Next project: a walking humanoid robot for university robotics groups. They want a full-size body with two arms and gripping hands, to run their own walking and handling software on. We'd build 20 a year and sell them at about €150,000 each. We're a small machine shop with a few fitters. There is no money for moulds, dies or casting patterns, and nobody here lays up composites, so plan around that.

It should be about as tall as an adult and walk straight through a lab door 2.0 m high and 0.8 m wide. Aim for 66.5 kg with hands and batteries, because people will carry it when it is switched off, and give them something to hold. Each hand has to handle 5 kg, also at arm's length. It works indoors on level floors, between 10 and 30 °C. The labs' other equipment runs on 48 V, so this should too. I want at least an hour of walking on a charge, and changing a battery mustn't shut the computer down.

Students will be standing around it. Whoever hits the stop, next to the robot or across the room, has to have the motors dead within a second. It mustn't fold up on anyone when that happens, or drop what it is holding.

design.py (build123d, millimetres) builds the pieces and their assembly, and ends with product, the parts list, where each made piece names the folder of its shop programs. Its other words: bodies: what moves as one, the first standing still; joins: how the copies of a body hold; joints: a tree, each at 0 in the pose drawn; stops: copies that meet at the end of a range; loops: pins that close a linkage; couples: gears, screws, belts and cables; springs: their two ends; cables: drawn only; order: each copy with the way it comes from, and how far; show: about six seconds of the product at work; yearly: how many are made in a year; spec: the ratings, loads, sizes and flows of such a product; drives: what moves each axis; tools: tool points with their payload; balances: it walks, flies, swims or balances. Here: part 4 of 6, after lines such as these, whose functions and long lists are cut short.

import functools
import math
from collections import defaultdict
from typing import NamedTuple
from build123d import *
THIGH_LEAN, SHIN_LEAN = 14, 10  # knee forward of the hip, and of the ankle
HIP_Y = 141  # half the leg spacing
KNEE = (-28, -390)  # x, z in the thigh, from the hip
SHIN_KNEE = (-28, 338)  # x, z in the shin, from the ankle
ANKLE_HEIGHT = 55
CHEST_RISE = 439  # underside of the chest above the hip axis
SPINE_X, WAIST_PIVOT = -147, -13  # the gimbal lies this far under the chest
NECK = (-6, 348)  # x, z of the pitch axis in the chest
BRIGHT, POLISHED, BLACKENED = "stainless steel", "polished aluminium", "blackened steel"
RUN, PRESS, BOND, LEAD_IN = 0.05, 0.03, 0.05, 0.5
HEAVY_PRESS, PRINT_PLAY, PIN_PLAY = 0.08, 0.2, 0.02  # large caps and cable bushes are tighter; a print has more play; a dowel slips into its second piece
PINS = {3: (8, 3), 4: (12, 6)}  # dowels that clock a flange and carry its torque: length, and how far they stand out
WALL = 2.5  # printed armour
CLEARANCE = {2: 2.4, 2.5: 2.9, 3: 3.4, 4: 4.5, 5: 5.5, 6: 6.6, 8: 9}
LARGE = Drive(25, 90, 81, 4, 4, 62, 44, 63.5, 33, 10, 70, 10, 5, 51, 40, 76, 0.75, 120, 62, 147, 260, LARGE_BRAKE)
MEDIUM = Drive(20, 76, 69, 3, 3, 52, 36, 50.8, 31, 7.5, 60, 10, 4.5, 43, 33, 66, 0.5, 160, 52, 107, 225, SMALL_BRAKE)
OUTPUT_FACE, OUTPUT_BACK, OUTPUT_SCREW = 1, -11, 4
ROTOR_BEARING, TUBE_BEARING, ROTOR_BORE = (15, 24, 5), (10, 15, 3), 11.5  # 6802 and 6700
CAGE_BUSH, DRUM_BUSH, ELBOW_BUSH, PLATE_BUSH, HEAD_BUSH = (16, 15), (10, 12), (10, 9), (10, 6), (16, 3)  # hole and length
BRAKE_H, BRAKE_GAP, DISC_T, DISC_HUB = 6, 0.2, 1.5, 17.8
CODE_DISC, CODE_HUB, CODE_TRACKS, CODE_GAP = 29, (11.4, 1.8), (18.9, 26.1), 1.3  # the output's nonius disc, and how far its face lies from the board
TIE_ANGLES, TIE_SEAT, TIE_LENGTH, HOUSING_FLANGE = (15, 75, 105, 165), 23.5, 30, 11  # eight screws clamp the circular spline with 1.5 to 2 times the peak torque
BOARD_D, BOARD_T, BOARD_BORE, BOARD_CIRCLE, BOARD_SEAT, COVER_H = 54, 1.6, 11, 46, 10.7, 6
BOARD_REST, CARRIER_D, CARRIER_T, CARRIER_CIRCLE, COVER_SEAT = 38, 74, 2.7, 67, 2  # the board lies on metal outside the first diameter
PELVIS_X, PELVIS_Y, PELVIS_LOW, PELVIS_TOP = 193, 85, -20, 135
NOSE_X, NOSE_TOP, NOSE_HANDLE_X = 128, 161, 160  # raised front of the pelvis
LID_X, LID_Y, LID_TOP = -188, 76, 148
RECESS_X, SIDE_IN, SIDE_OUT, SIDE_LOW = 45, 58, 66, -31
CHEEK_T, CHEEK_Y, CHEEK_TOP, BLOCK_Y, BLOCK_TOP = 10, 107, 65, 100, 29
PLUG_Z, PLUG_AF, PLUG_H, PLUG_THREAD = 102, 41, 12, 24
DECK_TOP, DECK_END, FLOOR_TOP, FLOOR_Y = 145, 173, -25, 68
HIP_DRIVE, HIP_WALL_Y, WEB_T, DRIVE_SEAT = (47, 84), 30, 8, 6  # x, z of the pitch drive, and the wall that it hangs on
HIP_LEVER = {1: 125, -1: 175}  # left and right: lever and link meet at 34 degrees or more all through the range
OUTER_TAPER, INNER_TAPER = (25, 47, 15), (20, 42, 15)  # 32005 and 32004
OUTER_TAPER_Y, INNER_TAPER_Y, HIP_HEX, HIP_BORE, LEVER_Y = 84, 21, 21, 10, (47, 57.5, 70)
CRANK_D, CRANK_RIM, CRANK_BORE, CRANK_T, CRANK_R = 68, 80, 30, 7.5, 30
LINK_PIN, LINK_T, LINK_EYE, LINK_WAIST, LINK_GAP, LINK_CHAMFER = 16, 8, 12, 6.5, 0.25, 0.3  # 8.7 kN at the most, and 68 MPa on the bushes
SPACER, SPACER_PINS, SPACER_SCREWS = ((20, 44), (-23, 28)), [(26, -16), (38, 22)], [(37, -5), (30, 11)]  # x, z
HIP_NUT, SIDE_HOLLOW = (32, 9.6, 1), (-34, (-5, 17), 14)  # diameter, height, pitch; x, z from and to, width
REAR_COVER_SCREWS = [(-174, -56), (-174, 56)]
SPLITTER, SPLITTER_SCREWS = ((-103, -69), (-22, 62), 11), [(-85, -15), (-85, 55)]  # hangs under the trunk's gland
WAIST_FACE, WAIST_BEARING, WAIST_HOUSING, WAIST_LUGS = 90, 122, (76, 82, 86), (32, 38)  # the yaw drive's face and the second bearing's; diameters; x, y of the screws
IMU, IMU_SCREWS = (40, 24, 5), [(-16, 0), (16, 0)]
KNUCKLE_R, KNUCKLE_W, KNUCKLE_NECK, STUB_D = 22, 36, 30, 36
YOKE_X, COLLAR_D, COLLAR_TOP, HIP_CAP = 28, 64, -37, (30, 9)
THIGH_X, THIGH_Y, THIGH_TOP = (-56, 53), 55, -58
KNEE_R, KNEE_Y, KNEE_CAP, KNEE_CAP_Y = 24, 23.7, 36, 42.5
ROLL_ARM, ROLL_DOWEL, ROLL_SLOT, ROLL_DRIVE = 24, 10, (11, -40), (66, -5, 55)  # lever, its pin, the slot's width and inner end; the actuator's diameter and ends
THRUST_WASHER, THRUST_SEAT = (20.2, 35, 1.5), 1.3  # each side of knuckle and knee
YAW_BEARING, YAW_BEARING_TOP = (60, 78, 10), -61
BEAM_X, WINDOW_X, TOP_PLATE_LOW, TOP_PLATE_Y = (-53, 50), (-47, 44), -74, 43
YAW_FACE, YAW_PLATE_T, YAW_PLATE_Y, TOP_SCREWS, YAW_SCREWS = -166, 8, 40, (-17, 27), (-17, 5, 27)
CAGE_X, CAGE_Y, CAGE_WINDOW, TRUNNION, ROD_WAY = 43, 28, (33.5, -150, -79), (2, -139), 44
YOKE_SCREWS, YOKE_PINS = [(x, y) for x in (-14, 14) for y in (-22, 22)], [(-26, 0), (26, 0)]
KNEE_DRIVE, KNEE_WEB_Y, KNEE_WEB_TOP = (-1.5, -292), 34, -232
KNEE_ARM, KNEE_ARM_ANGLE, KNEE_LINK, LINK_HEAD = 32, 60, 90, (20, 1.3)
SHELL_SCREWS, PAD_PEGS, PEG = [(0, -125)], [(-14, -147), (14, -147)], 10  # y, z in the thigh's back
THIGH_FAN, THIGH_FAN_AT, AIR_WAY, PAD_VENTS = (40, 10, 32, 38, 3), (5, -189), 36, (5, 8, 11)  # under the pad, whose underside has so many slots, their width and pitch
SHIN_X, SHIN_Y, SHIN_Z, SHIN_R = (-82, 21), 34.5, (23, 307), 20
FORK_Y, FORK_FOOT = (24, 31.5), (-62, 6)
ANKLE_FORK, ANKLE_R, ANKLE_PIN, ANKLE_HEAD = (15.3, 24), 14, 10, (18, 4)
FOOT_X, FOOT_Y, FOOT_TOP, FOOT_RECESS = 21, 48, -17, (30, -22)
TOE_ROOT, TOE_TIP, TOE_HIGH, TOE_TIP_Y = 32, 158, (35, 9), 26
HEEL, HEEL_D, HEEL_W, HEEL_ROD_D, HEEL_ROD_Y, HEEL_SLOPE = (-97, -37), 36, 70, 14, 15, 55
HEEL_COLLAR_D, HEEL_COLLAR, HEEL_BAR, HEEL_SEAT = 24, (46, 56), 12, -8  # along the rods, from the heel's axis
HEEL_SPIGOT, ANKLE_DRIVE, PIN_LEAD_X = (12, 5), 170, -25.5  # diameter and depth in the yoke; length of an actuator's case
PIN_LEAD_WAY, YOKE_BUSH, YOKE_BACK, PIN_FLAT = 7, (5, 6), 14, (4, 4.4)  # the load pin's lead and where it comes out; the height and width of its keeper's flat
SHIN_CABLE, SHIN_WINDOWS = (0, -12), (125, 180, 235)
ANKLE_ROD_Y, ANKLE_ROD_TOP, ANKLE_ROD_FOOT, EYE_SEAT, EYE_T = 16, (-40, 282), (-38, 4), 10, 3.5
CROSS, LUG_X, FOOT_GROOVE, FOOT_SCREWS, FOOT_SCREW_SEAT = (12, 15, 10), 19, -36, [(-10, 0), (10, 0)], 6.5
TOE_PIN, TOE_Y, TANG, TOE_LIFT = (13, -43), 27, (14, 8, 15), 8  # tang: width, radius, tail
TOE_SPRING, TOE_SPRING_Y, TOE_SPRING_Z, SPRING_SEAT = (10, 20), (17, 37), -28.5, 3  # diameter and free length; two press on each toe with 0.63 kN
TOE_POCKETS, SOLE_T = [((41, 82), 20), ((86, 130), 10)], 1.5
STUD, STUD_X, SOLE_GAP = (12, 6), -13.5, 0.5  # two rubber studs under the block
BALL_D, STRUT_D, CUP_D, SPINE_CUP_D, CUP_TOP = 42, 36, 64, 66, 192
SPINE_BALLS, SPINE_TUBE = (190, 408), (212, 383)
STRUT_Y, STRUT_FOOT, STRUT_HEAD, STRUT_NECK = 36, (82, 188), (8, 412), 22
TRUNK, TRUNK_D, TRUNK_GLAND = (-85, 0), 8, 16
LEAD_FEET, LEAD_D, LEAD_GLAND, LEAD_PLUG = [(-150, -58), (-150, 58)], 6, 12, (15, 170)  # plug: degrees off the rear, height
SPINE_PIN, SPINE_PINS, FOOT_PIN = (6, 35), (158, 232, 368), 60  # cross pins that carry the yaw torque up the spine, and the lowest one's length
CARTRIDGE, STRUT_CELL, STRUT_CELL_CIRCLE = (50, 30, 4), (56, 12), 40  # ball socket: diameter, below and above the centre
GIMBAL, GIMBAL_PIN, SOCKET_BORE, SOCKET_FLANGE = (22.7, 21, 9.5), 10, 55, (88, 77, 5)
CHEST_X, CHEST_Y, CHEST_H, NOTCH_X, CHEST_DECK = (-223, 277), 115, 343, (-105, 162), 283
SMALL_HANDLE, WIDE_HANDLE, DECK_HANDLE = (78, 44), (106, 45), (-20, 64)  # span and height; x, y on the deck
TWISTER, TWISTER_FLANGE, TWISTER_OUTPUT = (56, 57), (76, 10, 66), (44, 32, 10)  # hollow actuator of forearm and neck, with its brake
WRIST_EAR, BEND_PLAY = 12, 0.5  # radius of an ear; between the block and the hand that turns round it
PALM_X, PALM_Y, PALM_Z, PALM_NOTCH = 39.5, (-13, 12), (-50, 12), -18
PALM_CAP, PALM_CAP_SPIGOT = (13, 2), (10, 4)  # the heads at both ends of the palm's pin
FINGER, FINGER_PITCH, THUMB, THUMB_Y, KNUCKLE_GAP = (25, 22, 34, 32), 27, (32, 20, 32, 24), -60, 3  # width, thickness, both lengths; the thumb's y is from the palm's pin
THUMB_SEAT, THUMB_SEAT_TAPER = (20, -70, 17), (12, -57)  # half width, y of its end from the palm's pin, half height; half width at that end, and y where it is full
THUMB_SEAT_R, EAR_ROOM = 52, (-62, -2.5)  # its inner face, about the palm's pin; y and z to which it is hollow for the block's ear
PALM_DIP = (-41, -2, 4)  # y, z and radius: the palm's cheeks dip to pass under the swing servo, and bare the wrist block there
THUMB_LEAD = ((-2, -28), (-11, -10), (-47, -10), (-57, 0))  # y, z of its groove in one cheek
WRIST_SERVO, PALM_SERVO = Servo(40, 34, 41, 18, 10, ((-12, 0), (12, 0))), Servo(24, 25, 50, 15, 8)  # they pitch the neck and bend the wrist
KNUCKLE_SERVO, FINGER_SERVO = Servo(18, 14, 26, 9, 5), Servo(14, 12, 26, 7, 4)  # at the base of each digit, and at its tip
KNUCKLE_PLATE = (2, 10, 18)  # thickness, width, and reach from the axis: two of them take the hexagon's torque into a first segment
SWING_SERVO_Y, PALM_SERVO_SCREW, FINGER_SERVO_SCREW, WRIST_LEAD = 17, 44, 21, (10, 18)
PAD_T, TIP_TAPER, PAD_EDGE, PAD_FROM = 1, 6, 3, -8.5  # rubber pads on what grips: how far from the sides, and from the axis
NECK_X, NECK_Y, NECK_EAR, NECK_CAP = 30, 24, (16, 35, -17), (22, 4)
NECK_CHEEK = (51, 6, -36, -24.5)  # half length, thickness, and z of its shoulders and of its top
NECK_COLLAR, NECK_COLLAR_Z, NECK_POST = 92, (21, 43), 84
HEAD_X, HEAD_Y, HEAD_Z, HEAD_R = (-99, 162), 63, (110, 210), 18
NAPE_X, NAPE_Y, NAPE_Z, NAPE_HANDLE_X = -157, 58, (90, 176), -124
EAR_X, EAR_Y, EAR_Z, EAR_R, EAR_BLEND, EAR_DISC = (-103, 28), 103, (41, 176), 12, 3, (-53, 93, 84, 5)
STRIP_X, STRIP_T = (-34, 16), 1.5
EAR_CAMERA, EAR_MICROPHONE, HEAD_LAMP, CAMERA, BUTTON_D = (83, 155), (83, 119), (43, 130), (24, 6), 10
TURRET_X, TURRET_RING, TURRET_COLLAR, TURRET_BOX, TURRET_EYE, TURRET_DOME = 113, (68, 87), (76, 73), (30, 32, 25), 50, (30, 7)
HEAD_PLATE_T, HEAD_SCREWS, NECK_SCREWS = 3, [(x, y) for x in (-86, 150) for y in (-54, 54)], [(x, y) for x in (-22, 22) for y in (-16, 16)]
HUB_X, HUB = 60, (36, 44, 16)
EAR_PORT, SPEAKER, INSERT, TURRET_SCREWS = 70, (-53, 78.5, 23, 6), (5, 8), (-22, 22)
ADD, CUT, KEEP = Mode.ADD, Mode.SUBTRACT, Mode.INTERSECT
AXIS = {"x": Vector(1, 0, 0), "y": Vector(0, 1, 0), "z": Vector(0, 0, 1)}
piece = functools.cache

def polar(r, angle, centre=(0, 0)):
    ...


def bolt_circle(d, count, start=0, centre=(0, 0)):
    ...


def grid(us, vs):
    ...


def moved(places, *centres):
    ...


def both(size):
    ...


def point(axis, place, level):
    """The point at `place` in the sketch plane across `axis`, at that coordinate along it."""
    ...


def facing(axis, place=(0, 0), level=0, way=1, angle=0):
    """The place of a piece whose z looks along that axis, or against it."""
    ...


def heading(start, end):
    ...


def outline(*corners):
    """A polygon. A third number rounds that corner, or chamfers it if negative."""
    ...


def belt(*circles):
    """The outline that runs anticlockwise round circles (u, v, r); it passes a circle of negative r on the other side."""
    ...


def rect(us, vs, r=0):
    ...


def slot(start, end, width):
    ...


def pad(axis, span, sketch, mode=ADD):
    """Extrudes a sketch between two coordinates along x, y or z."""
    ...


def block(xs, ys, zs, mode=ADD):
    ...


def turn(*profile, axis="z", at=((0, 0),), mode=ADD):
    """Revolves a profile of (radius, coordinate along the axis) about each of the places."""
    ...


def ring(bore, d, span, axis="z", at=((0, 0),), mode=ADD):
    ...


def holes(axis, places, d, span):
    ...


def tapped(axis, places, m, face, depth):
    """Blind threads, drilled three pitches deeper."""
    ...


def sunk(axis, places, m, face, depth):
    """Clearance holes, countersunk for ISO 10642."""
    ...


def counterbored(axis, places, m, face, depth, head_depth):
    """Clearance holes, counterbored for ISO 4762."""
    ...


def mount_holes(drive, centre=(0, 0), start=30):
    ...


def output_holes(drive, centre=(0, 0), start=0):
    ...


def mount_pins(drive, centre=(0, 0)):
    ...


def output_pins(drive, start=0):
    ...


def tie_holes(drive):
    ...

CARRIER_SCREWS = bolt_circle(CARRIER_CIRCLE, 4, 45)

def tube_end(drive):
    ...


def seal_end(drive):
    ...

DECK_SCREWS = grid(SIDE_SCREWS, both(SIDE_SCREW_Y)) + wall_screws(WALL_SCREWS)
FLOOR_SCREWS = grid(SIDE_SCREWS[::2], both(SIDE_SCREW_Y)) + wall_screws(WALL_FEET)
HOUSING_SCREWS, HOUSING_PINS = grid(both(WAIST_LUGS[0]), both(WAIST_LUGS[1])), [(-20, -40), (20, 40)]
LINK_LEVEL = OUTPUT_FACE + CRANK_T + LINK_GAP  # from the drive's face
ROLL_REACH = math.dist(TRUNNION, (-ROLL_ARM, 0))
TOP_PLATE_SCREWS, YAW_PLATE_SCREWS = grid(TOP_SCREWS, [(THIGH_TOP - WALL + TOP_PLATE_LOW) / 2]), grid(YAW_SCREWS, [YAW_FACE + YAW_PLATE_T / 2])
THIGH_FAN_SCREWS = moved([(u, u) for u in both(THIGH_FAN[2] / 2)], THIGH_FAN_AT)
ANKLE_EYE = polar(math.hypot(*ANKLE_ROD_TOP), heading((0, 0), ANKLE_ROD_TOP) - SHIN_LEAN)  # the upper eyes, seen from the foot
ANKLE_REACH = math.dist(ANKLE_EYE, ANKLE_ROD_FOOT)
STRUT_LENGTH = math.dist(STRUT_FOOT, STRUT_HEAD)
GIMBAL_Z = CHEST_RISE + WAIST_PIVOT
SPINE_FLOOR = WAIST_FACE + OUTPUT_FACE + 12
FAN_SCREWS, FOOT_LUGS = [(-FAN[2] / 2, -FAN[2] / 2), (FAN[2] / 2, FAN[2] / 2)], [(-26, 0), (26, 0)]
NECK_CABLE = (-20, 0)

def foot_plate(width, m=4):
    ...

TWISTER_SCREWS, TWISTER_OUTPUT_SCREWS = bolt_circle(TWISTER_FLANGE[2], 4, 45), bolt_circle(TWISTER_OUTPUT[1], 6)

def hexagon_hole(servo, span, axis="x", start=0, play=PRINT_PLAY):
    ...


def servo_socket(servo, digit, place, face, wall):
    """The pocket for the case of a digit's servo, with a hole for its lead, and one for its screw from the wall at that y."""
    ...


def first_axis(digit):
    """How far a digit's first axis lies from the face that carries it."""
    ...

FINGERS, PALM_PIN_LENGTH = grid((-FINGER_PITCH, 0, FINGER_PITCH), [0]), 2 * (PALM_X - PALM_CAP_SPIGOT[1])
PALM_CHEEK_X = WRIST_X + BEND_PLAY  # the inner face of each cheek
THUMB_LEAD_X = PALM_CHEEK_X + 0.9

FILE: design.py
def thumb_seat():
    """Two cheeks reach from the palm's pin past the wrist block, and carry the thumb's seat behind it."""
    (half, end, height), (narrow, full), (dip_y, dip_z, _) = THUMB_SEAT, THUMB_SEAT_TAPER, PALM_DIP
    pad("x", both(half), outline((end, -height), (0, -height), (0, PALM_Z[1]), (PALM_Y[0], PALM_Z[1]), PALM_DIP, (dip_y + dip_z - height, height), (end, height)))
    pad("y", (end, 0), rect(both(half), both(height), -1), KEEP)
    pad("z", both(height), outline((half, 0), (-half, 0), (-half, full), (-narrow, end), (narrow, end), (half, full)), KEEP)  # clears the cuff when it swings
    pad("x", both(PALM_CHEEK_X), slot((0, 0), (0, height), 2 * THUMB_SEAT_R), CUT)
    block(both(WRIST_EAR + BEND_PLAY), (EAR_ROOM[0], 0), (EAR_ROOM[1], height), CUT)
    servo_socket(KNUCKLE_SERVO, THUMB, (0, THUMB_Y), -height, end)


@piece
def make_palm():
    """It carries the thumb as well as the fingers, so the whole grip turns with the wrist's bend."""
    (inner, outer), (low, top), notch = PALM_Y, PALM_Z, PALM_SERVO.width / 2 + 0.3
    with BuildPart() as palm:
        thumb_seat()
        pad("x", both(PALM_X), outline((inner, low), (outer, low), (outer, top, 2), (inner, top, 12.5)))
        sides = palm.faces().sort_by(Axis.X)
        chamfer(sides[0].edges() + sides[-1].edges(), 1)
        block(both(notch), PALM_Y, (PALM_NOTCH, top), CUT)
        block(both(notch), (inner, outer - 4), (PALM_NOTCH - 15, top), CUT)  # room to bend
        hexagon_hole(PALM_SERVO, both(PALM_X), start=30)
        for side in both(1):
            holes("x", [(0, 0)], PALM_CAP_SPIGOT[0] + PRINT_PLAY, (side * PALM_X, side * (PALM_X - PALM_CAP_SPIGOT[1])))
        for place in FINGERS:
            servo_socket(KNUCKLE_SERVO, FINGER, place, low, inner)
        block(both(FINGER_PITCH + 3), both(3), (PALM_NOTCH - 15, PALM_NOTCH - 5), CUT)  # cable way
        for start, end in zip(THUMB_LEAD, THUMB_LEAD[1:]):
            pad("x", (WRIST_EAR, THUMB_LEAD_X + 0.9), slot(start, end, 4), CUT)
    return palm.part


@piece
def make_palm_cap():
    with BuildPart() as cap:
        button(*PALM_CAP, PALM_CAP_SPIGOT[0], PALM_CAP_SPIGOT[1] - 0.3, -0.5)
    return cap.part


def segment(servo, digit, length, taper):
    """A finger's segment about its own axis; it bends toward -y, where its servo's case swings in a slot."""
    half_x, half_y = digit[0] / 2, digit[1] / 2
    low, room = half_y - length, servo.thick / 2 + 0.4
    pad("x", both(half_x), outline((half_y, half_y, 1.5), (-half_y, half_y, half_y - 0.1), (-half_y, -1), (taper - half_y, low, 1.5), (half_y, low, 1.5)))
    pad("y", both(half_y), outline((half_x, half_y, -1), (-half_x, half_y, -1), (-half_x, -6), (taper / 3 - half_x, low, -1), (half_x - taper / 3, low, -1), (half_x, -6)), KEEP)
    block(both(servo.width / 2 + 0.3), (-half_y, room), (-room, half_y), CUT)
    hexagon_hole(servo, both(half_x))


PLATE_X = KNUCKLE_SERVO.width / 2 + 0.3 + KNUCKLE_PLATE[0] / 2


@piece
def make_knuckle_plate():
    """At the servo's peak its hexagon bears 96 MPa, and its tail presses on the nylon with 6."""
    thick, width, reach = KNUCKLE_PLATE
    with BuildPart() as plate:
        pad("x", both(thick / 2), outline((width / 2, width / 2, 3), (-width / 2, width / 2, 3), (-width / 2, -reach, 1), (width / 2, -reach, 1)))
        hexagon_hole(KNUCKLE_SERVO, both(thick), play=2 * BOND)
    return plate.part


@piece
def make_first_segment(digit):
    thick, width, reach = KNUCKLE_PLATE
    with BuildPart() as part:
        segment(KNUCKLE_SERVO, digit, digit[2], 0)
        for x in both(PLATE_X):  # the plates slide in from above
            block((x - (thick + PRINT_PLAY) / 2, x + (thick + PRINT_PLAY) / 2), both((width + PRINT_PLAY) / 2), (-reach, digit[1] / 2), CUT)
        pad("x", both(1.2), belt((0, 0, KNUCKLE_SERVO.thick / 2 + 2.2), (0, -9.5, 3)), CUT)  # for the lead to the next servo
        servo_socket(FINGER_SERVO, digit, (0, 0), digit[1] / 2 - digit[2], -digit[1] / 2)
    return part.part


@piece
def make_tip_segment(digit):
    with BuildPart() as part:
        segment(FINGER_SERVO, digit, digit[3], TIP_TAPER)
    return part.part


def rubber_pad(half, span, screws=()):
    """Lies on y = 0 and looks to -y."""
    pad("y", (-PAD_T, 0), rect(both(half), span, 1.5))
    holes("y", screws, 5, (-PAD_T, 0))


def servo_screw_level(digit, face):
    return face - first_axis(digit) + FINGER_SERVO_SCREW


@piece
def make_segment_pad():
    end = THUMB[1] / 2 - THUMB[2]
    with BuildPart() as rubber:
        rubber_pad(FINGER[0] / 2 - PAD_EDGE, (end + 1.5, PAD_FROM), [(0, servo_screw_level(THUMB, end) - 1)])
    return rubber.part


def tip_slope(digit):
    """The place of a tip's sloping face, from its upper edge, and its length."""
    drop = digit[3] - digit[1] / 2 - 1
    return Pos(0, -digit[1] / 2, -1) * Rot(math.degrees(math.atan2(TIP_TAPER, drop)), 0, 0), math.hypot(TIP_TAPER, drop)


@piece
def make_tip_pad(digit):
    with BuildPart() as rubber:
        rubber_pad(digit[0] / 2 - PAD_EDGE, (1 - tip_slope(digit)[1], PAD_FROM + 2))
    return rubber.part


@piece
def make_palm_pad():
    with BuildPart() as rubber:
        rubber_pad(PALM_X - PAD_EDGE, (PALM_Z[0] + 1, PALM_NOTCH - 16), [(x, servo_screw_level(FINGER, PALM_Z[0])) for x, _ in FINGERS])
    return rubber.part


# ---------------------------------------------------------------- Neck and head
NECK_LOW = CHEST_DECK - NECK[1]
NECK_SERVO_SCREWS = [(0, u) for u, _ in WRIST_SERVO.screws]


@piece
def make_neck_base():
    floor, top = -WRIST_SERVO.reach, WRIST_SERVO.thick / 2 + 1
    with BuildPart() as base:
        pad("y", both(NECK_Y), outline((-NECK_X, NECK_LOW), (NECK_X, NECK_LOW), (NECK_X, 8), (9, top), (-9, top), (-NECK_X, 8)))  # the slopes clear the collar
        pad("z", (floor, top), rect(both(NECK_X - 5), both(WRIST_SERVO.width / 2 + 0.3), 6.5), CUT)
        holes("y", [(0, 0)], 13, both(NECK_Y))
        counterbored("z", NECK_SERVO_SCREWS, 4, NECK_LOW, floor - NECK_LOW, 16)
        tapped("z", NECK_SCREWS, 4, NECK_LOW, 11)
        holes("z", [NECK_CABLE], 8, (NECK_LOW, floor))
        holes("z", [NECK_CABLE], PLATE_BUSH[0] + 0.5, (NECK_LOW, NECK_LOW + 3))
    return base.part


@piece
def make_neck_cheek():
    """Spreads from under the yoke's ear down to the deck."""
    (half, thick, shoulder, top), waist = NECK_CHEEK, NECK_EAR[0] + 4
    with BuildPart() as cheek:
        pad("y", (NECK_Y, NECK_Y + thick), outline((-half, NECK_LOW), (half, NECK_LOW), (half, shoulder, 10), (waist, top), (-waist, top), (-half, shoulder, 10)))
    return cheek.part


@piece
def make_neck_yoke():
    (half, outer, low), (under, top) = NECK_EAR, NECK_COLLAR_Z
    with BuildPart() as yoke:
        ring(44, NECK_COLLAR, NECK_COLLAR_Z)
        for side in both(1):
            block(both(half), (side * (NECK_Y + 0.3), side * outer), (low, under))
            holes("y", [(0, 0)], 13, (side * (outer - 3), side * outer))
        hexagon_hole(WRIST_SERVO, both(outer), "y", play=-0.05)
        tapped("z", TWISTER_SCREWS, 4, top, -11)
        holes("z", [polar(TWISTER_FLANGE[2] / 2 - 2, k * 90 + angle) for k in range(4) for angle in both(15)], 12, (under + 3, top))  # under the actuator's flange
    return yoke.part


def button(d, height, spigot, depth, edge):
    """A round cover that is pressed in by its spigot."""
    turn((0, -depth), (spigot / 2, -depth, -LEAD_IN), (spigot / 2, 0), (d / 2, 0), (d / 2, height, edge), (0, height))


@piece
def make_neck_cap():
    with BuildPart() as cap:
        button(*NECK_CAP, 13 + PRESS, 2.8, -1)
    return cap.part


@piece
def make_neck_post():
    low, floor, r = NECK_COLLAR_Z[1] + 0.5, NECK_COLLAR_Z[1] + TWISTER[1], NECK_POST / 2
    with BuildPart() as post:
        turn((TWISTER_FLANGE[0] / 2 + 1, low), (r, low, -0.5), (r, HEAD_Z[0]), (8, HEAD_Z[0]), (8, floor), (TWISTER_FLANGE[0] / 2 + 1, floor))
        holes("z", TWISTER_OUTPUT_SCREWS, CLEARANCE[3], (floor, HEAD_Z[0]))
    return post.part


TURRET_HOLES, HUB_SCREWS = grid([TURRET_X], TURRET_SCREWS), [(HUB_X, y) for y, _ in FOOT_LUGS]
NAPE_SCREWS, HEAD_CABLES = grid([NAPE_HANDLE_X], both(SMALL_HANDLE[0] / 2)), grid((0, TURRET_X), [0])


@piece
def make_head_plate():
    span, inset = (HEAD_Z[0], HEAD_Z[0] + HEAD_PLATE_T), WALL + 0.2
    with BuildPart() as plate:
        pad("z", span, rect((HEAD_X[0] + inset, HEAD_X[1] - inset), both(HEAD_Y - inset), 1))
        holes("z", HEAD_CABLES, HEAD_BUSH[0], span)
        holes("z", TWISTER_OUTPUT_SCREWS, CLEARANCE[3], span)
        holes("z", TURRET_HOLES, CLEARANCE[4], span)
        holes("z", HUB_SCREWS, 3, span)
        sunk("z", HEAD_SCREWS, 4, span[0], HEAD_PLATE_T)
    return plate.part


def crown(grow):
    return outline((-HEAD_Y - grow, HEAD_Z[0]), (HEAD_Y + grow, HEAD_Z[0]), (HEAD_Y + grow, HEAD_Z[1] + grow, HEAD_R + grow), (-HEAD_Y - grow, HEAD_Z[1] + grow, HEAD_R + grow))


def skull(inset):
    """The head's box, rounded all along its top."""
    with BuildPart() as box:
        block((HEAD_X[0] + inset, HEAD_X[1] - inset), both(HEAD_Y - inset), (HEAD_Z[0], HEAD_Z[1] - inset))
        fillet(box.edges().group_by(Axis.Z)[-1], HEAD_R - inset)
    return box.part


def ear_box(side):
    with BuildPart() as box:
        pad("x", EAR_X, ear(side, 0))
        fillet([edge for edge in box.edges().filter_by(Plane.YZ) if abs(edge.center().Y) > HEAD_Y + 1], EAR_BLEND)
    return box.part

def ear(side, inset):
    inner, outer, (low, top) = side * (HEAD_Y + inset), side * (EAR_Y - inset), EAR_Z
    return outline((inner, low + inset), (outer, low + inset, EAR_R - inset), (outer, top - inset, EAR_R - inset), (inner, top - inset))


@piece
def make_head_shell():
    plate_top, camera = HEAD_Z[0] + HEAD_PLATE_T, CAMERA[0] - 2
    with BuildPart() as shell:
        add(skull(0))
        block((NAPE_X, HEAD_X[0]), both(NAPE_Y), NAPE_Z)
        add(skull(WALL), mode=CUT)
        block((NAPE_X + WALL, HEAD_X[0] - WALL), both(NAPE_Y - WALL), (NAPE_Z[0] + WALL, NAPE_Z[1] - 6), CUT)
        block((HEAD_X[0] - WALL, HEAD_X[0] + WALL), both(40), (plate_top + 8, NAPE_Z[1] - 10), CUT)
        holes("z", NAPE_SCREWS, CLEARANCE[5], (NAPE_Z[1] - 6, NAPE_Z[1]))
        holes("z", NAPE_SCREWS, 10, (NAPE_Z[0], NAPE_Z[0] + WALL))  # for the driver
        for side in both(1):
            add(ear_box(side))
            pad("x", (EAR_X[0] + WALL, EAR_X[1] - WALL), ear(side, WALL), CUT)
            block((-70, 10), (side * (HEAD_Y - WALL), side * (HEAD_Y + WALL)), (plate_top + 8, EAR_Z[1] - 10), CUT)
            holes("y", [EAR_DISC[:2]], EAR_PORT, (side * (EAR_Y - WALL), side * EAR_Y))
            holes("y", [HEAD_LAMP], BUTTON_D - 2, (side * (HEAD_Y - WALL), side * HEAD_Y))
            holes("x", [(side * EAR_CAMERA[0], EAR_CAMERA[1])], camera, (EAR_X[1] - WALL, EAR_X[1]))
            holes("x", [(side * EAR_MICROPHONE[0], EAR_MICROPHONE[1])], BUTTON_D - 2, (EAR_X[1] - WALL, EAR_X[1]))
            holes("z", bolt_circle(12, 6, 0, (SPEAKER[0], side * SPEAKER[1])), 3, (EAR_Z[0], EAR_Z[0] + WALL))
        for x, y in HEAD_SCREWS:
            pad("z", (plate_top, plate_top + 14), slot((x, y), (x, math.copysign(HEAD_Y - 6.5, y)), 11))
        holes("z", HEAD_SCREWS, INSERT[0], (plate_top, plate_top + INSERT[1] + 2))
    return shell.part


@piece
def make_head_strip():
    with BuildPart() as strip:
        pad("x", STRIP_X, crown(STRIP_T))
        pad("x", STRIP_X, crown(BOND), CUT)
        block(STRIP_X, both(EAR_Y), (HEAD_Z[0], EAR_Z[1]), CUT)
    return strip.part


@piece
def make_ear_disc():
    with BuildPart() as cover:
        button(*EAR_DISC[2:], EAR_PORT - PRINT_PLAY, 4, -1.5)
        holes("z", [(0, 0)], EAR_PORT - 6, (-4, 2))
    return cover.part


@piece
def make_turret_ring():
    d, low = TURRET_RING
    with BuildPart() as sleeve:
        ring(d - 8, d, (low, HEAD_Z[0]))
    return sleeve.part


@piece
def make_turret():
    (half_x, half_y, low), (collar, under), camera = TURRET_BOX, TURRET_COLLAR, CAMERA[0] - 2
    with BuildPart() as turret:
        pad("y", both(half_y), outline((-half_x, low, 12), (half_x, low, 12), (half_x, under), (-half_x, under)))
        turn((0, under), (collar / 2, under, -1), (collar / 2, TURRET_RING[1], -1), (TURRET_RING[0] / 2 - 4.2, TURRET_RING[1]), (TURRET_RING[0] / 2 - 4.2, HEAD_Z[0]), (0, HEAD_Z[0]))
        block((half_x - 3, half_x), both(CAMERA[0] / 2 + 1), (low, under - 4), CUT)  # the slot round the lens
        pad("y", both(half_y - 4), rect((4 - half_x, half_x - 7), (low + 4, under), 8), CUT)
        holes("z", [(0, 0)], 32, (under - 8, HEAD_Z[0]))
        holes("x", [(0, TURRET_EYE)], camera, (0, half_x))
        holes("y", [(0, TURRET_EYE)], camera, both(half_y))
        holes("z", grid([0], TURRET_SCREWS), INSERT[0], (HEAD_Z[0] - INSERT[1] - 2, HEAD_Z[0]))
    return turret.part


@piece
def make_turret_dome():
    with BuildPart() as dome:
        button(*TURRET_DOME, CAMERA[0] - 2 - PRINT_PLAY, 4, 5)
    return dome.part


@piece
def make_camera():
    d, height = CAMERA
    with BuildPart() as camera:
        button(d, height, d - 2, 26, -1)
        holes("z", [(0, 0)], d - 8, (height - 1, height))
    return camera.part


@piece
def make_sensor_hub():
    length, width, height = HUB
    with BuildPart() as hub:
        foot_plate(16, 3)
        pad("z", (0, height), rect(both(length / 2), both(width / 2), 2))
    return hub.part


@piece
def make_small_fitting():
    """The outside of a microphone or a lamp."""
    with BuildPart() as fitting:
        button(BUTTON_D, 3, BUTTON_D - 2, 10, 2)
    return fitting.part


@piece
def make_speaker():
    r, height = SPEAKER[2] / 2, SPEAKER[3]
    with BuildPart() as speaker:
        turn((0, 1.5), (r - 3, 0), (r, 0), (r, 2), (8, height - 2), (8, height), (0, height))
    return speaker.part


@piece
def make_hip_nut():
    """Sets the preload of the hip's bearings; its nylon ring keeps it there."""
    d, height, _ = HIP_NUT
    with BuildPart() as nut:
        turn((INNER_TAPER[0] / 2, 0), (d / 2 - 2.5, 0), (d / 2, 1), (d / 2, height - 3), (d / 2 - 2.5, height - 3), (d / 2 - 2.5, height, 1), (INNER_TAPER[0] / 2, height))
        for x, y in bolt_circle(d, 4):  # for the hook spanner
            block((x - 2, x + 2), (y - 2, y + 2), (0, height), CUT)
    return nut.part


@piece
def make_insert():
    with BuildPart() as nut:
        ring(4, INSERT[0], (-INSERT[1], 0))
    return nut.part


# ---------------------------------------------------------------- Putting it together
FORE, LEFT, UP = AXIS.values()
HERE = Location()
PLACES, BODIES, SCREWS = defaultdict(list), defaultdict(list), {}
JOINS, JOINTS, LOOPS, COUPLES, DRIVES, STOPS, SPRINGS, TOOLS, CABLES, ORDER = ([] for _ in range(10))
CAP, SUNK, SET = ("Cap screw", "ISO4762"), ("Countersunk screw", "ISO10642"), ("Set screw", "ISO4026")  # all threads in metal get threadlocker
SIDES = {1: "left", -1: "right"}


def rounded(vector):
    return [round(v, 5) + 0.0 for v in vector]


class Bench(NamedTuple):
    """A frame in which pieces are put together, the body that they move with, and the steps so far."""

    frame: Location
    body: str
    steps: list

    def at(self, place=HERE, body=None):
        return Bench(self.frame * place, body or self.body, self.steps)

    def aside(self, place=HERE, body=None):
        """The same, for a group that is built on its own."""
        return Bench(self.frame * place, body or self.body, [])

    def spot(self, p=(0, 0, 0)):
        return rounded((self.frame * Pos(p)).position)

    def way(self, v):
        return rounded((self.frame * Pos(v)).position - self.frame.position)

    def copy(self, name, place=HERE, body=None):
        PLACES[name].append(self.frame * place)
        BODIES[body or self.body].append(f"{name}-{len(PLACES[name])}")
        return BODIES[body or self.body][-1]

    def step(self, copies, *moves):
        """The moves lead from the copies' place outward."""
        way_in = {"path": [self.way(m) for m in moves]} if len(moves) > 1 else {"from": self.way(moves[0].normalized()), "travel": round(moves[0].length, 1)} if moves else {}
        self.steps.append({"put": copies, **way_in})

    def put(self, name, *moves, at=HERE, body=None, **joins):
        """One piece; press=other, glue=other or snap=other says what holds it."""
        copy = self.copy(name, at, body)
        self.step([copy], *moves)
        JOINS.extend([copy, other, kind] for kind, other in joins.items())
        return copy

    def fit(self, name, group, *moves):
        self.steps.append({"group": name, "steps": group.steps})
        self.step(["@" + name], *moves)

    def screws(self, kind, m, length, axis, places, level, way):
        """Screws whose heads bear at that level and look that way."""
        name = f"{kind[0]} M{m}x{length}"
        SCREWS[name] = {"bought": f"{kind[1]} M{m}x{length}", "finish": BLACKENED}
        self.step([self.copy(name, facing(axis, p, level, way)) for p in places], AXIS[axis] * way * (length + m))

    def bearing(self, name, move, place, inner_body, outer_body):
        rings = [self.copy(f"{name} inner ring", place, inner_body), self.copy(f"{name} outer ring", place, outer_body)]
        self.step(rings, move)
        return rings

    def joint(self, name, kind, on, moves, axis, span=None, at=(0, 0, 0), **more):
        JOINTS.append({"name": name, "type": kind, "on": on, "moves": moves, "at": self.spot(at), "axis": self.way(axis), **({"range": list(span)} if span else {}), **more})

    def loop(self, between, axis, at=(0, 0, 0), **more):
        LOOPS.append({"between": list(between), "at": self.spot(at), "axis": self.way(axis), **more})


def press(*pairs):
    JOINS.extend([a, b, "press"] for a, b in pairs)


def driven(joint, by, rated, peak, speed, brake=False, **more):
    DRIVES.append({"joint": joint, "by": list(by), "rated": rated, "peak": peak, "speed": speed, "brake": brake, **more})


def swung(place, level, angle):
    """The place of a crank, link or lever that lies across y, turned from +x toward +z."""
    return Pos(point("y", place, level)) * Rot(0, -angle, 0)


def dowels(b, d, places, face, host, way=1):
    """Dowels that are pressed into the face at that z."""
    length, out = PINS[d]
    copies = [b.copy(f"Dowel {d}x{length}", facing("z", place, face + way * out, -way)) for place in places]
    b.step(copies, UP * way * length)
    press(*[(copy, host) for copy in copies])


def joint_drive(bench, drive, joint, output, turned=0, follows=None, rating=None):
    """Builds one drive on its own and fits it from behind its mounting face; returns its cover."""
    size, rotor, fixed, b = drive.size, f"{joint} rotor", bench.body, bench.aside()
    out, spun = b.at(Rot(0, 0, turned), output), b.at(body=rotor)
    housing = b.put(f"Motor housing {size}")
    stator = b.put(f"Stator {size}", UP * 30, glue=housing)
    rear = b.bearing("Rotor bearing", UP * 30, Pos(0, 0, drive.back + 1.5), rotor, fixed)
    armature = spun.aside()
    shaft = armature.put(f"Rotor shaft {size}")
    magnets = armature.put(f"Rotor {size}", -UP * 40, glue=shaft)
    b.fit(f"{joint} armature", armature, UP * 50)
    shield = b.aside()
    shield.put("Shaft seal", -UP * 10, at=Pos(0, 0, seal_end(drive)), press=shield.put(f"Circular spline {size}"))
    b.fit(f"{joint} spline", shield, UP * 50)
    wave = spun.put(f"Wave generator {size}", UP * 50, press=shaft)
    spun.put(f"Rotor spacer {size}", UP * 25)
    front = b.bearing("Rotor bearing", UP * 20, Pos(0, 0, OUTPUT_BACK - ROTOR_BEARING[2]), rotor, output)
    case, flexspline, flange = b.copy(f"Reducer case {size}"), out.copy(f"Flexspline {size}"), out.copy(f"Reducer output {size}")
    b.step([case, flexspline, flange], UP * 50)
    dowels(b, drive.mount_screw, mount_pins(drive), 0, case)
    dowels(out, OUTPUT_SCREW, output_pins(drive), OUTPUT_FACE, flange)
    press((rear[0], shaft), (rear[1], housing), (front[0], shaft))
    JOINS.append([front[1], flexspline, "glue"])  # the reducer slides over it by hand, so no force passes through the balls
    b.screws(CAP, drive.tie_screw, TIE_LENGTH, "z", tie_holes(drive), drive.flange + TIE_SEAT, 1)
    tube = out.put(f"Cable tube {size}", UP * 90, press=flange)
    b.put(drive.brake.name, -UP * 20, at=Pos(0, 0, drive.back), glue=housing)
    brake_disc = spun.put(f"{drive.brake.name} disc", -UP * 15, at=Pos(0, 0, drive.back), press=shaft)
    steady = b.bearing("Tube bearing", -UP * 10, Pos(0, 0, tube_end(drive) + CODE_HUB[1]), output, rotor)
    JOINS.extend([[steady[0], tube, "press"], [steady[1], brake_disc, "glue"]])
    spun.put("Motor encoder ring", -UP * 10, at=Pos(0, 0, drive.back - BRAKE_H - BRAKE_GAP - 2 * DISC_T), glue=brake_disc)
    out.put("Output encoder ring", -UP * 10, at=Pos(0, 0, tube_end(drive)), glue=tube)
    if drive.has_carrier:
        b.put("Board carrier", -UP * 10, at=Pos(0, 0, drive.board))
        b.screws(CAP, 2.5, 8, "z", CARRIER_SCREWS, drive.board, -1)
    b.put("Driver board", -UP * 10, at=facing("z", level=drive.board, way=-1))
    cover = b.put("Drive cover", -UP * 10, at=facing("z", level=drive.board - BOARD_T, way=-1))
    b.screws(CAP, 2.5, 6 if drive.has_carrier else 8, "z", bolt_circle(BOARD_CIRCLE, 3), drive.board - BOARD_T - COVER_SEAT, -1)
    bench.fit(f"{joint} drive", b, -UP * 100)
    bench.joint(rotor, "hinge", fixed, rotor, UP)
    COUPLES.append({"follows": rotor, "drive": follows or joint, "ratio": -drive.ratio, "between": [wave, flexspline], "unit": True})
    driven(joint, (stator, magnets), *(rating or (drive.rated, drive.peak, drive.speed)), brake=True)
    WIRING[f"{joint} board"] = bench.at(Pos(0, 0, drive.board - BOARD_T))
    MOTORS.append((bench, drive))
    return cover


def crank_and_link(b, joint, link, centre, face, angle, lever_pin):
    """Screws a crank on a large drive whose face is at that y; returns its link, built aside about the free eye."""
    pin, level = polar(CRANK_R, angle, centre), face + LINK_LEVEL
    crank, rod = b.at(body=f"{joint} crank"), b.aside(swung(lever_pin, level, heading(lever_pin, pin)), f"{joint} link")
    crank.put("Crank", LEFT * 20, at=swung(centre, face + OUTPUT_FACE, angle))
    crank.screws(SUNK, OUTPUT_SCREW, 16, "y", output_holes(LARGE, centre, angle + 30), level - LINK_GAP, 1)
    eyes = rod.put(link)
    for x in (0, math.dist(pin, lever_pin)):
        rod.put("Link bush", -LEFT * 10, at=facing("y", (x, 0)), press=eyes)
    b.joint(crank.body, "hinge", b.body, crank.body, LEFT, at=point("y", centre, face))
    b.joint(rod.body, "hinge", crank.body, rod.body, LEFT, at=point("y", pin, level + LINK_T / 2))
    return rod


def handle(b, size, kind, length, grip):
    """A loop handle on two washers, screwed from below through `grip` of wall."""
    feet = grid([0], both(size[0] / 2))
    b.step([b.copy("Handle washer", Pos(foot)) for foot in feet], UP * 20)
    b.put("Small handle" if size == SMALL_HANDLE else "Wide handle", UP * 20)
    b.screws(kind, 5, length, "z", feet, -grip, -1)


def insert(b, place, host):
    b.at(place).put("Insert", UP * 12, press=host)  # melted in by its knurls


THIGH_TURN, SHIN_TURN = Rot(0, -THIGH_LEAN, 0), Rot(0, SHIN_LEAN, 0)
HIP_TO_ANKLE = (THIGH_TURN * Pos(point("y", KNEE, 0))).position - (SHIN_TURN * Pos(point("y", SHIN_KNEE, 0))).position
KNEE_BEND = THIGH_LEAN + SHIN_LEAN
pelvis = Bench(Pos(0, 0, ANKLE_HEIGHT - HIP_TO_ANKLE.Z), "pelvis", ORDER)
WIRING, MOTORS = {}, []  # the benches that cables are tied to


def half_turn(side):
    return Rot(0, 0, 90 - 90 * side)


def build_hip(side):
    """One hip with its pitch drive: it is built and preloaded on the bench, and slides in under the deck."""
    name, angle = SIDES[side], HIP_LEVER[side] + side * THIGH_LEAN
    b, joint, shaft = pelvis.aside(half_turn(side)), f"{name} hip pitch", f"{name} knuckle"
    plate = b.put("Pelvis side")
    b.put("Hip plug", LEFT * 20, at=facing("y", (0, PLUG_Z), SIDE_OUT))
    outer = b.bearing("Outer hip bearing", LEFT * 30, facing("y", level=OUTER_TAPER_Y), shaft, "pelvis")
    b.put("Hip seal", LEFT * 15, at=facing("y", level=CHEEK_Y, way=-1), press=plate)
    k = pelvis.aside(Pos(0, side * HIP_Y, 0) * THIGH_TURN * half_turn(side), shaft)
    knuckle = k.put("Hip knuckle")
    for way in both(1):
        floor = way * (KNUCKLE_W / 2 - THRUST_SEAT)
        k.put("Roll bush", FORE * way * 20, at=facing("x", level=floor, way=-way), press=knuckle)
        k.put("Thrust washer", FORE * way * 10, at=facing("x", level=floor, way=way))
    b.fit(shaft, k, LEFT * 110)
    lever = b.put(f"{name.title()} hip lever", -LEFT * 70, at=swung((0, 0), 0, angle), body=shaft)
    for place in SPACER_PINS:
        b.put("Dowel 6x36", -LEFT * 20, at=facing("y", place, SIDE_IN + 8.5, -1), press=plate)
    b.put("Hip spacer", -LEFT * 60)
    w = b.aside()
    wall = w.put("Hip wall")
    inner = w.bearing("Inner hip bearing", -LEFT * 25, facing("y", level=INNER_TAPER_Y + INNER_TAPER[2], way=-1), shaft, "pelvis")
    joint_drive(w.at(facing("y", HIP_DRIVE, HIP_WALL_Y)), LARGE, joint, f"{joint} crank", 30 - angle, f"{joint} crank")
    w.screws(SUNK, 4, 12, "y", mount_holes(LARGE, HIP_DRIVE), HIP_WALL_Y + DRIVE_SEAT, 1)
    rod = crank_and_link(w, joint, "Hip link", HIP_DRIVE, HIP_WALL_Y, angle, polar(CRANK_R, angle))
    b.fit(rod.body, rod, -LEFT * 40)
    b.fit(f"{joint} wall", w, -LEFT * 50)
    b.screws(CAP, 6, 40, "y", SPACER_SCREWS, HIP_WALL_Y, -1)
    b.put("Hip nut", -LEFT * 15, at=facing("y", level=INNER_TAPER_Y, way=-1), body=shaft)
    press((outer[1], plate), (inner[1], wall), (outer[0], knuckle), (lever, knuckle), (inner[0], knuckle))
    rod.loop((rod.body, shaft), LEFT, (0, LINK_T / 2, 0))
    pelvis.joint(joint, "hinge", "pelvis", shaft, -LEFT, (-30 - THIGH_LEAN, 80 - THIGH_LEAN), (0, side * HIP_Y, 0))
    pelvis.fit(f"{name} hip block", b, -UP * 0.5, LEFT * side * 170)
    WIRING[shaft] = k
    return knuckle


def build_pelvis():
    pelvis.put("Pelvis deck")
    pelvis.put("Bus splitter", -UP * 20)
    pelvis.screws(SUNK, 3, 16, "z", SPLITTER_SCREWS, DECK_TOP, 1)
    knuckles = {side: build_hip(side) for side in SIDES}
    pelvis.screws(SUNK, 4, 20, "z", DECK_SCREWS, DECK_TOP, 1)
    w = pelvis.aside(Pos(SPINE_X, 0, 0))
    housing = w.put("Waist housing")
    joint_drive(w.at(Pos(0, 0, WAIST_FACE)), MEDIUM, "waist yaw", "spine")
    w.screws(CAP, 3, 12, "z", mount_holes(MEDIUM), WAIST_FACE + DRIVE_SEAT, 1)
    rings = w.bearing("Yaw bearing", UP * 25, Pos(0, 0, WAIST_BEARING), "spine", "pelvis")
    press((rings[1], housing))
    dowels(w, 4, HOUSING_PINS, PELVIS_TOP, housing)
    pelvis.fit("waist housing", w, -UP * 30)
    pelvis.screws(SUNK, 5, 20, "z", moved(HOUSING_SCREWS, (SPINE_X, 0)), DECK_TOP, 1)
    floor = pelvis.aside()
    floor.put("Pelvis floor")
    floor.put("Inertial unit", UP * 20, at=Pos(0, 0, FLOOR_TOP))
    floor.screws(CAP, 3, 8, "z", IMU_SCREWS, FLOOR_TOP + 2, 1)
    pelvis.fit("pelvis floor", floor, -UP * 30)
    pelvis.screws(SUNK, 4, 12, "z", FLOOR_SCREWS, SIDE_LOW, -1)
    pelvis.put("Pelvis rear cover", -FORE * 160)
    pelvis.screws(CAP, 4, 12, "z", REAR_COVER_SCREWS, PELVIS_TOP - WALL, -1)
    pelvis.put("Pelvis front cover", FORE * 160)
    handle(pelvis.at(Pos(NOSE_HANDLE_X, 0, NOSE_TOP)), WIDE_HANDLE, CAP, 35, NOSE_TOP - PELVIS_TOP)
    pelvis.put("Pelvis lid", UP * 80)
    pelvis.put("Trunk gland", UP * 20, at=Pos(*TRUNK, LID_TOP))
    return knuckles, rings[0]


def build_foot(b, name):
    """The foot with its ankle cross, in the frame of the ankle."""
    foot, sole = b.body, SOLE_GAP - ANKLE_HEIGHT
    block_copy = b.put("Foot block")
    for side, toe_side in SIDES.items():
        y, toe = side * TOE_Y, f"{name} foot {toe_side} toe"
        b.put("Sole stud", -UP * 15, at=Pos(STUD_X, y, -ANKLE_HEIGHT), glue=block_copy)
        for u in TOE_SPRING_Y:  # both toes stay flat under 36 N m, and lie on their upper stops from 52 N m
            start, end = ((x, side * u, TOE_SPRING_Z) for x in (FOOT_X - SPRING_SEAT, TOE_ROOT + SPRING_SEAT))
            SPRINGS.append({"copy": b.put("Toe spring", FORE * 20, at=facing("x", start[1:], start[0])), "from": [foot, b.spot(start)], "to": [toe, b.spot(end)]})
        toe_copy = b.put(f"{toe_side.title()} toe", FORE * 40, body=toe)
        b.put("Toe sole", -UP * 10, at=facing("z", level=SOLE_T / 2 - ANKLE_HEIGHT, way=side), body=toe, glue=toe_copy)
        b.put("Pull dowel 8x32", LEFT * side * 40, at=facing("y", TOE_PIN, side * (FOOT_Y - 1), -side), press=block_copy)
        b.joint(toe, "hinge", foot, toe, -LEFT, (0, TOE_LIFT), point("y", TOE_PIN, y))
        STOPS.extend({"joint": toe, "at": at, "between": [toe_copy, block_copy]} for at in (0, TOE_LIFT))
    yoke = b.put("Foot yoke", UP * 40)
    b.screws(CAP, 6, 20, "z", FOOT_SCREWS, sole + FOOT_SCREW_SEAT, -1)
    b.put("Pin bush", FORE * 50, at=facing("x", level=-LUG_X), press=yoke)
    b.put("Pin bush", FORE * 15, at=facing("x", level=LUG_X, way=-1), press=yoke)
    cross = b.put("Ankle cross", UP * 30, body=f"{name} ankle")
    b.put("Load pin", FORE * 50, at=facing("x", level=LUG_X, way=-1), body=f"{name} ankle")
    b.at(body=f"{name} ankle").screws(SET, 4, 8, "z", [(0, 0)], PIN_FLAT[0] + 8, 1)
    b.put("Yoke cable bush", UP * 10, at=Pos(PIN_LEAD_X, 0, YOKE_BACK), press=yoke)
    heel = b.aside(Pos(point("y", HEEL, 0)) * Rot(0, 90 - HEEL_SLOPE, 0))
    rods, roller = grid([0], both(HEEL_ROD_Y)), heel.put("Heel")
    for rod in rods:
        heel.put("Heel rod", UP * 40, at=Pos(rod), glue=roller)
        heel.put("Heel collar", UP * 20, at=Pos(*rod, HEEL_COLLAR[0]))
    b.at(Rot(0, 90 - HEEL_SLOPE, 0)).fit(f"{name} heel", heel, -UP * 30)
    b.at(Pos(point("y", HEEL, 0)) * Rot(0, 90 - HEEL_SLOPE, 0)).screws(SUNK, 6, 20, "z", rods, HEEL_COLLAR[1] + HEEL_BAR, 1)
    return cross


def build_shin(b, name):
    """Shin, ankle actuators and foot, in the frame of the ankle."""
    shin, ankle, foot = b.body, f"{name} ankle", b.aside(SHIN_TURN.inverse(), f"{name} foot")
    beam, level = b.put("Shin beam"), b.at(SHIN_TURN.inverse())
    b.put("Plate cable bush", UP * 10, at=Pos(*SHIN_CABLE, SHIN_Z[1]), press=beam)
    actuators = {}
    for side in both(1):
        b.put("Pin bush", LEFT * side * 15, at=facing("y", level=side * (ANKLE_FORK[0] + 1), way=side), press=beam)
        unit = f"{name} ankle {SIDES[side]} actuator"
        a = level.at(swung(ANKLE_EYE, side * ANKLE_ROD_Y, heading(ANKLE_ROD_FOOT, ANKLE_EYE) - 90), unit)
        parts = [a.copy("Ankle actuator case"), a.copy("Ankle actuator rod", body=f"{unit} rod"), a.copy("Rod end ball", facing("y"), shin), a.copy("Rod end ball", facing("y", (0, -ANKLE_REACH)), foot.body)]
        b.step(parts, LEFT * side * 40)
        b.screws(CAP, 6, 20, "y", [ANKLE_ROD_TOP], side * (2 * ANKLE_ROD_Y - EYE_SEAT), side)
        a.joint(unit, "ball", shin, unit, UP)
        a.joint(f"{unit} rod", "slide", unit, f"{unit} rod", UP, at=(0, 0, -ANKLE_DRIVE))
        a.loop((f"{unit} rod", foot.body), UP, (0, 0, -ANKLE_REACH), type="ball")
        actuators[side], WIRING[unit] = parts[:2], a
    cross = build_foot(foot, name)
    level.fit(foot.body, foot, Vector(-15, 0, -60))
    for side in both(1):
        b.put("Ankle pin", LEFT * side * 30, at=facing("y", level=side * (ANKLE_FORK[1] + 0.1), way=side), body=ankle, press=cross)
        level.at(body=foot.body).screws(CAP, 6, 20, "y", [ANKLE_ROD_FOOT], side * (2 * ANKLE_ROD_Y - EYE_SEAT), side)
    b.put("Shin lid", -FORE * 20, snap=b.put("Shin shell", FORE * 105))
    level.joint(f"{ankle} pitch", "hinge", shin, ankle, -LEFT, (-20 - SHIN_LEAN, 45 - SHIN_LEAN))
    level.joint(f"{ankle} roll", "hinge", ankle, foot.body, FORE, (-20, 20))
    driven(f"{ankle} pitch", actuators[1], 76, 167, 300, True, **{"with": f"{ankle} roll"})
    driven(f"{ankle} roll", actuators[-1], 32, 70, 420, True, **{"with": f"{ankle} pitch"})  # the same on 16 mm; both axes share their force, and the controller narrows the roll toward the ends of the pitch
    WIRING[shin], WIRING[foot.body] = b, foot

def build_leg(side, knuckle):
    name = SIDES[side]
    thigh = pelvis.aside(Pos(0, side * HIP_Y, 0) * THIGH_TURN, f"{name} thigh")
    hip, yaw, knee, roll = thigh.at(half_turn(side), f"{name} hip"), f"{name} hip yaw", f"{name} knee", f"{name} hip roll"
    beam = thigh.put("Thigh beam")
    for way in both(1):
        floor = way * (KNEE_Y - THRUST_SEAT)
        thigh.put("Knee needle bearing", LEFT * way * 25, at=facing("y", KNEE, floor - way * LEAD_IN, -way), press=beam)
        thigh.put("Thrust washer", LEFT * way * 10, at=facing("y", KNEE, floor, way))
    stack = thigh.aside()
    stack.put("Yaw plate")
    joint_drive(stack.at(Pos(0, 0, YAW_FACE)), MEDIUM, yaw, hip.body, 30)
    stack.screws(SUNK, 3, 16, "z", mount_holes(MEDIUM), YAW_FACE + YAW_PLATE_T, 1)
    c = stack.at(half_turn(side), hip.body)
    cage = c.put("Roll cage", UP * 20)
    c.screws(CAP, OUTPUT_SCREW, 16, "z", output_holes(MEDIUM, start=30), CAGE_WINDOW[1] - 6, 1)
    c.put("Cage cable bush", UP * 20, at=Pos(0, 0, CAGE_WINDOW[1]), press=cage)
    a = c.at(Pos(0, *TRUNNION) * Rot(heading(TRUNNION, (-ROLL_ARM, 0)) - 90, 0, 0), f"{roll} actuator")
    actuator = [a.copy("Roll actuator case"), a.copy("Roll actuator rod", body=f"{roll} rod")]
    c.step(actuator, -LEFT * 80)
    for way in both(1):
        c.put("Pull dowel 10x22", FORE * way * 30, at=facing("x", TRUNNION, way * (CAGE_X - 0.4), -way), press=cage)
    thigh.fit(f"{yaw} stack", stack, UP * 200)
    top = thigh.aside()
    plate = top.put("Thigh top")
    rings = top.bearing("Yaw bearing", -UP * 25, Pos(0, 0, YAW_BEARING_TOP - YAW_BEARING[2]), hip.body, thigh.body)
    up_the_rod = (half_turn(side) * Pos(0, *polar(100, heading(TRUNNION, (-ROLL_ARM, 0))))).position
    thigh.fit(f"{name} thigh top", top, UP * 16, up_the_rod)
    for face, way in zip(BEAM_X, (-1, 1)):
        thigh.screws(SUNK, 4, 12, "x", TOP_PLATE_SCREWS + YAW_PLATE_SCREWS, face, way)
    dowels(hip, 4, YOKE_PINS, YAW_BEARING_TOP - YAW_BEARING[2], cage)
    yoke = thigh.put("Hip yoke", UP * 10.5, up_the_rod - LEFT * side * 5, at=half_turn(side), body=hip.body)
    hip.screws(CAP, 4, 35, "z", YOKE_SCREWS, COLLAR_TOP - 8, 1)
    press((rings[0], yoke), (rings[1], plate))

    lever_pin = polar(KNEE_ARM, KNEE_ARM_ANGLE - KNEE_BEND, KNEE)
    reach = math.dist(KNEE_DRIVE, lever_pin)
    angle = heading(KNEE_DRIVE, lever_pin) - math.degrees(math.acos((reach**2 + CRANK_R**2 - KNEE_LINK**2) / (2 * reach * CRANK_R)))
    joint_drive(thigh.at(facing("y", KNEE_DRIVE, KNEE_WEB_Y)), LARGE, knee, f"{knee} crank", 30 - angle, f"{knee} crank", (62, 147, 220))  # the linkage gears down by 1 to 1.2
    thigh.screws(SUNK, 4, 12, "y", mount_holes(LARGE, KNEE_DRIVE), KNEE_WEB_Y + DRIVE_SEAT, 1)
    shin = thigh.aside(THIGH_TURN.inverse() * Pos(HIP_TO_ANKLE) * SHIN_TURN, f"{name} shin")
    build_shin(shin, name)
    thigh.fit(shin.body, shin, -UP * 80)
    thigh.put("Knee pin", -LEFT * 80, at=facing("y", KNEE, -FORK_Y[1], -1), body=shin.body, press=BODIES[shin.body][0])
    rod = crank_and_link(thigh, knee, "Knee link", KNEE_DRIVE, KNEE_WEB_Y, angle, lever_pin)
    thigh.fit(rod.body, rod, LEFT * 30)
    thigh.put("Link pin", LEFT * 35, at=facing("y", lever_pin, KNEE_CAP_Y), body=shin.body, press=BODIES[shin.body][0])
    rod.loop((rod.body, shin.body), LEFT, (0, LINK_T / 2, 0))
    shell = thigh.put("Thigh shell", -LEFT * 120)
    thigh.screws(SUNK, 4, 8, "x", SHELL_SCREWS, THIGH_X[0], -1)
    thigh.put("Thigh fan", -FORE * 15, at=facing("x", THIGH_FAN_AT, THIGH_X[0], -1))  # its air leaves at the knee, and past the roll actuator at the hip
    thigh.screws(CAP, THIGH_FAN[4], 20, "x", THIGH_FAN_SCREWS, THIGH_X[0] - THIGH_FAN[1], -1)
    thigh.put("Thigh pad", -FORE * 20, snap=shell)
    thigh.put("Thigh lid", LEFT * 25, snap=shell)

    pelvis.at(THIGH_TURN).fit(f"{name} leg", thigh, -UP * 60)
    h = hip._replace(steps=ORDER)
    h.put("Dowel 10x36", FORE * 50, at=facing("x", (-ROLL_ARM, 0), -KNUCKLE_W / 2), body=f"{name} knuckle", press=knuckle)
    h.put("Roll pin", FORE * 70, at=facing("x", level=YOKE_X), press=yoke)
    hip.joint(roll, "hinge", f"{name} knuckle", hip.body, FORE, (-20, 30), after={f"{name} shoulder roll": 30})  # the hand hangs in its way; the armour meets at 14 inward, where the controller stops it
    a.joint(a.body, "hinge", hip.body, a.body, FORE)
    a.joint(f"{roll} rod", "slide", a.body, f"{roll} rod", UP, at=(0, 0, 55))
    a.loop((f"{roll} rod", f"{name} knuckle"), FORE, (0, 0, ROLL_REACH))
    driven(roll, actuator, 125, 185, 120, True)
    thigh.joint(yaw, "hinge", hip.body, thigh.body, UP * side, (-15, 30), (0, 0, YAW_FACE))
    thigh.joint(knee, "hinge", thigh.body, shin.body, LEFT, (-KNEE_BEND, 90 - KNEE_BEND), point("y", KNEE, 0))
    WIRING[thigh.body], WIRING[hip.body], WIRING[a.body] = thigh, hip, a


def build_waist(bearing):
    """Spine, struts and rams."""
    spine, gimbal = pelvis.at(Pos(SPINE_X, 0, 0), "spine"), pelvis.at(Pos(SPINE_X, 0, GIMBAL_Z), "gimbal")
    cup = spine.put("Spine cup", UP * 70, press=bearing)
    spine.screws(CAP, OUTPUT_SCREW, 20, "z", output_holes(MEDIUM), SPINE_FLOOR, 1)
    foot = spine.put("Spine foot", UP * 60, press=cup)
    tube = spine.put("Spine tube", UP * 70, at=Pos(0, 0, SPINE_TUBE[0]), glue=foot)
    head = spine.put("Spine head", UP * 40, glue=tube)
    press((spine.put("Spine foot pin", LEFT * 70, at=facing("y", (0, SPINE_PINS[0]), -FOOT_PIN / 2), press=foot), cup))
    for z, inner in zip(SPINE_PINS[1:], (foot, head)):
        press((spine.put("Spine pin", LEFT * 55, at=facing("y", (0, z), -SPINE_PIN[1] / 2), press=inner), tube))
    pelvis.step([pelvis.copy("Lead gland", Pos(*place, LID_TOP)) for place in LEAD_FEET], UP * 20)
    g = gimbal.aside()
    frame = g.put("Gimbal")
    for way in both(1):
        g.put("Gimbal bush", FORE * way * 15, at=facing("x", level=way * GIMBAL[0], way=way), press=frame)
        g.put("Pin bush", LEFT * way * 15, at=facing("y", level=way * (GIMBAL[1] - 2), way=-way), press=frame)
    gimbal.fit("gimbal", g, UP * 30)
    gimbal.put("Dowel 10x40", LEFT * 50, at=facing("y", level=-20), body="spine", press=head)
    spine.joint("waist yaw", "hinge", "pelvis", "spine", UP, (-20, 20), (0, 0, WAIST_FACE))
    gimbal.joint("waist pitch", "hinge", "spine", "gimbal", LEFT, (-15, 15))
    gimbal.joint("waist roll", "hinge", "gimbal", "chest", FORE, (-15, 15), after={f"{name} shoulder roll": 30 for name in SIDES.values()})  # the arms hang in its way
    for side, name in SIDES.items():
        base, strut, ram = pelvis.at(Pos(STRUT_FOOT[0], side * STRUT_Y, 0)), f"{name} strut", f"{name} ram"
        cell = base.put("Strut load cell", UP * 20, at=Pos(0, 0, DECK_TOP))
        base.screws(CAP, 5, 16, "z", bolt_circle(STRUT_CELL_CIRCLE, 3), DECK_TOP + STRUT_CELL[1] - 6, 1)
        s = pelvis.at(swung(STRUT_FOOT, side * STRUT_Y, heading(STRUT_FOOT, STRUT_HEAD) - 90), strut)
        upright = Rot(0, heading(STRUT_FOOT, STRUT_HEAD) - 90, 0)
        lower = [s.copy("Ball stud"), s.copy("Ball socket", upright, "pelvis")]
        base.step(lower, UP * 20)  # a spanner on its flats tightens it on the cell, before the cup covers them
        guard = base.at(Rot(0, 0, -side * LEAD_PLUG[0]))
        base.put("Strut cup", UP * 15, -FORE * 2.5, UP * 85, at=Rot(0, 0, -side * LEAD_PLUG[0]), press=cell)
        guard.put("Lead plug", -FORE * 15, at=facing("x", (0, LEAD_PLUG[1]), -CUP_D / 2, -1))
        tube = s.put("Strut tube", UP * 30, at=Pos(0, 0, STRUT_NECK))
        upper = [s.copy("Ball stud", facing("z", level=STRUT_LENGTH, way=-1)), s.copy("Ball socket", Pos(0, 0, STRUT_LENGTH) * upright * Rot(180, 0, 0), ram)]
        s.step(upper, UP * 30)
        JOINS.extend([stud, tube, "glue"] for stud in (lower[0], upper[0]))
        pelvis.put("Ram", UP * 50, at=Pos(STRUT_HEAD[0], side * STRUT_Y, CHEST_RISE), body=ram, glue=upper[1])
        s.joint(strut, "ball", "pelvis", strut, UP)
        s.loop((strut, ram), UP, (0, 0, STRUT_LENGTH), type="ball")
        WIRING[f"{name} cup"] = guard
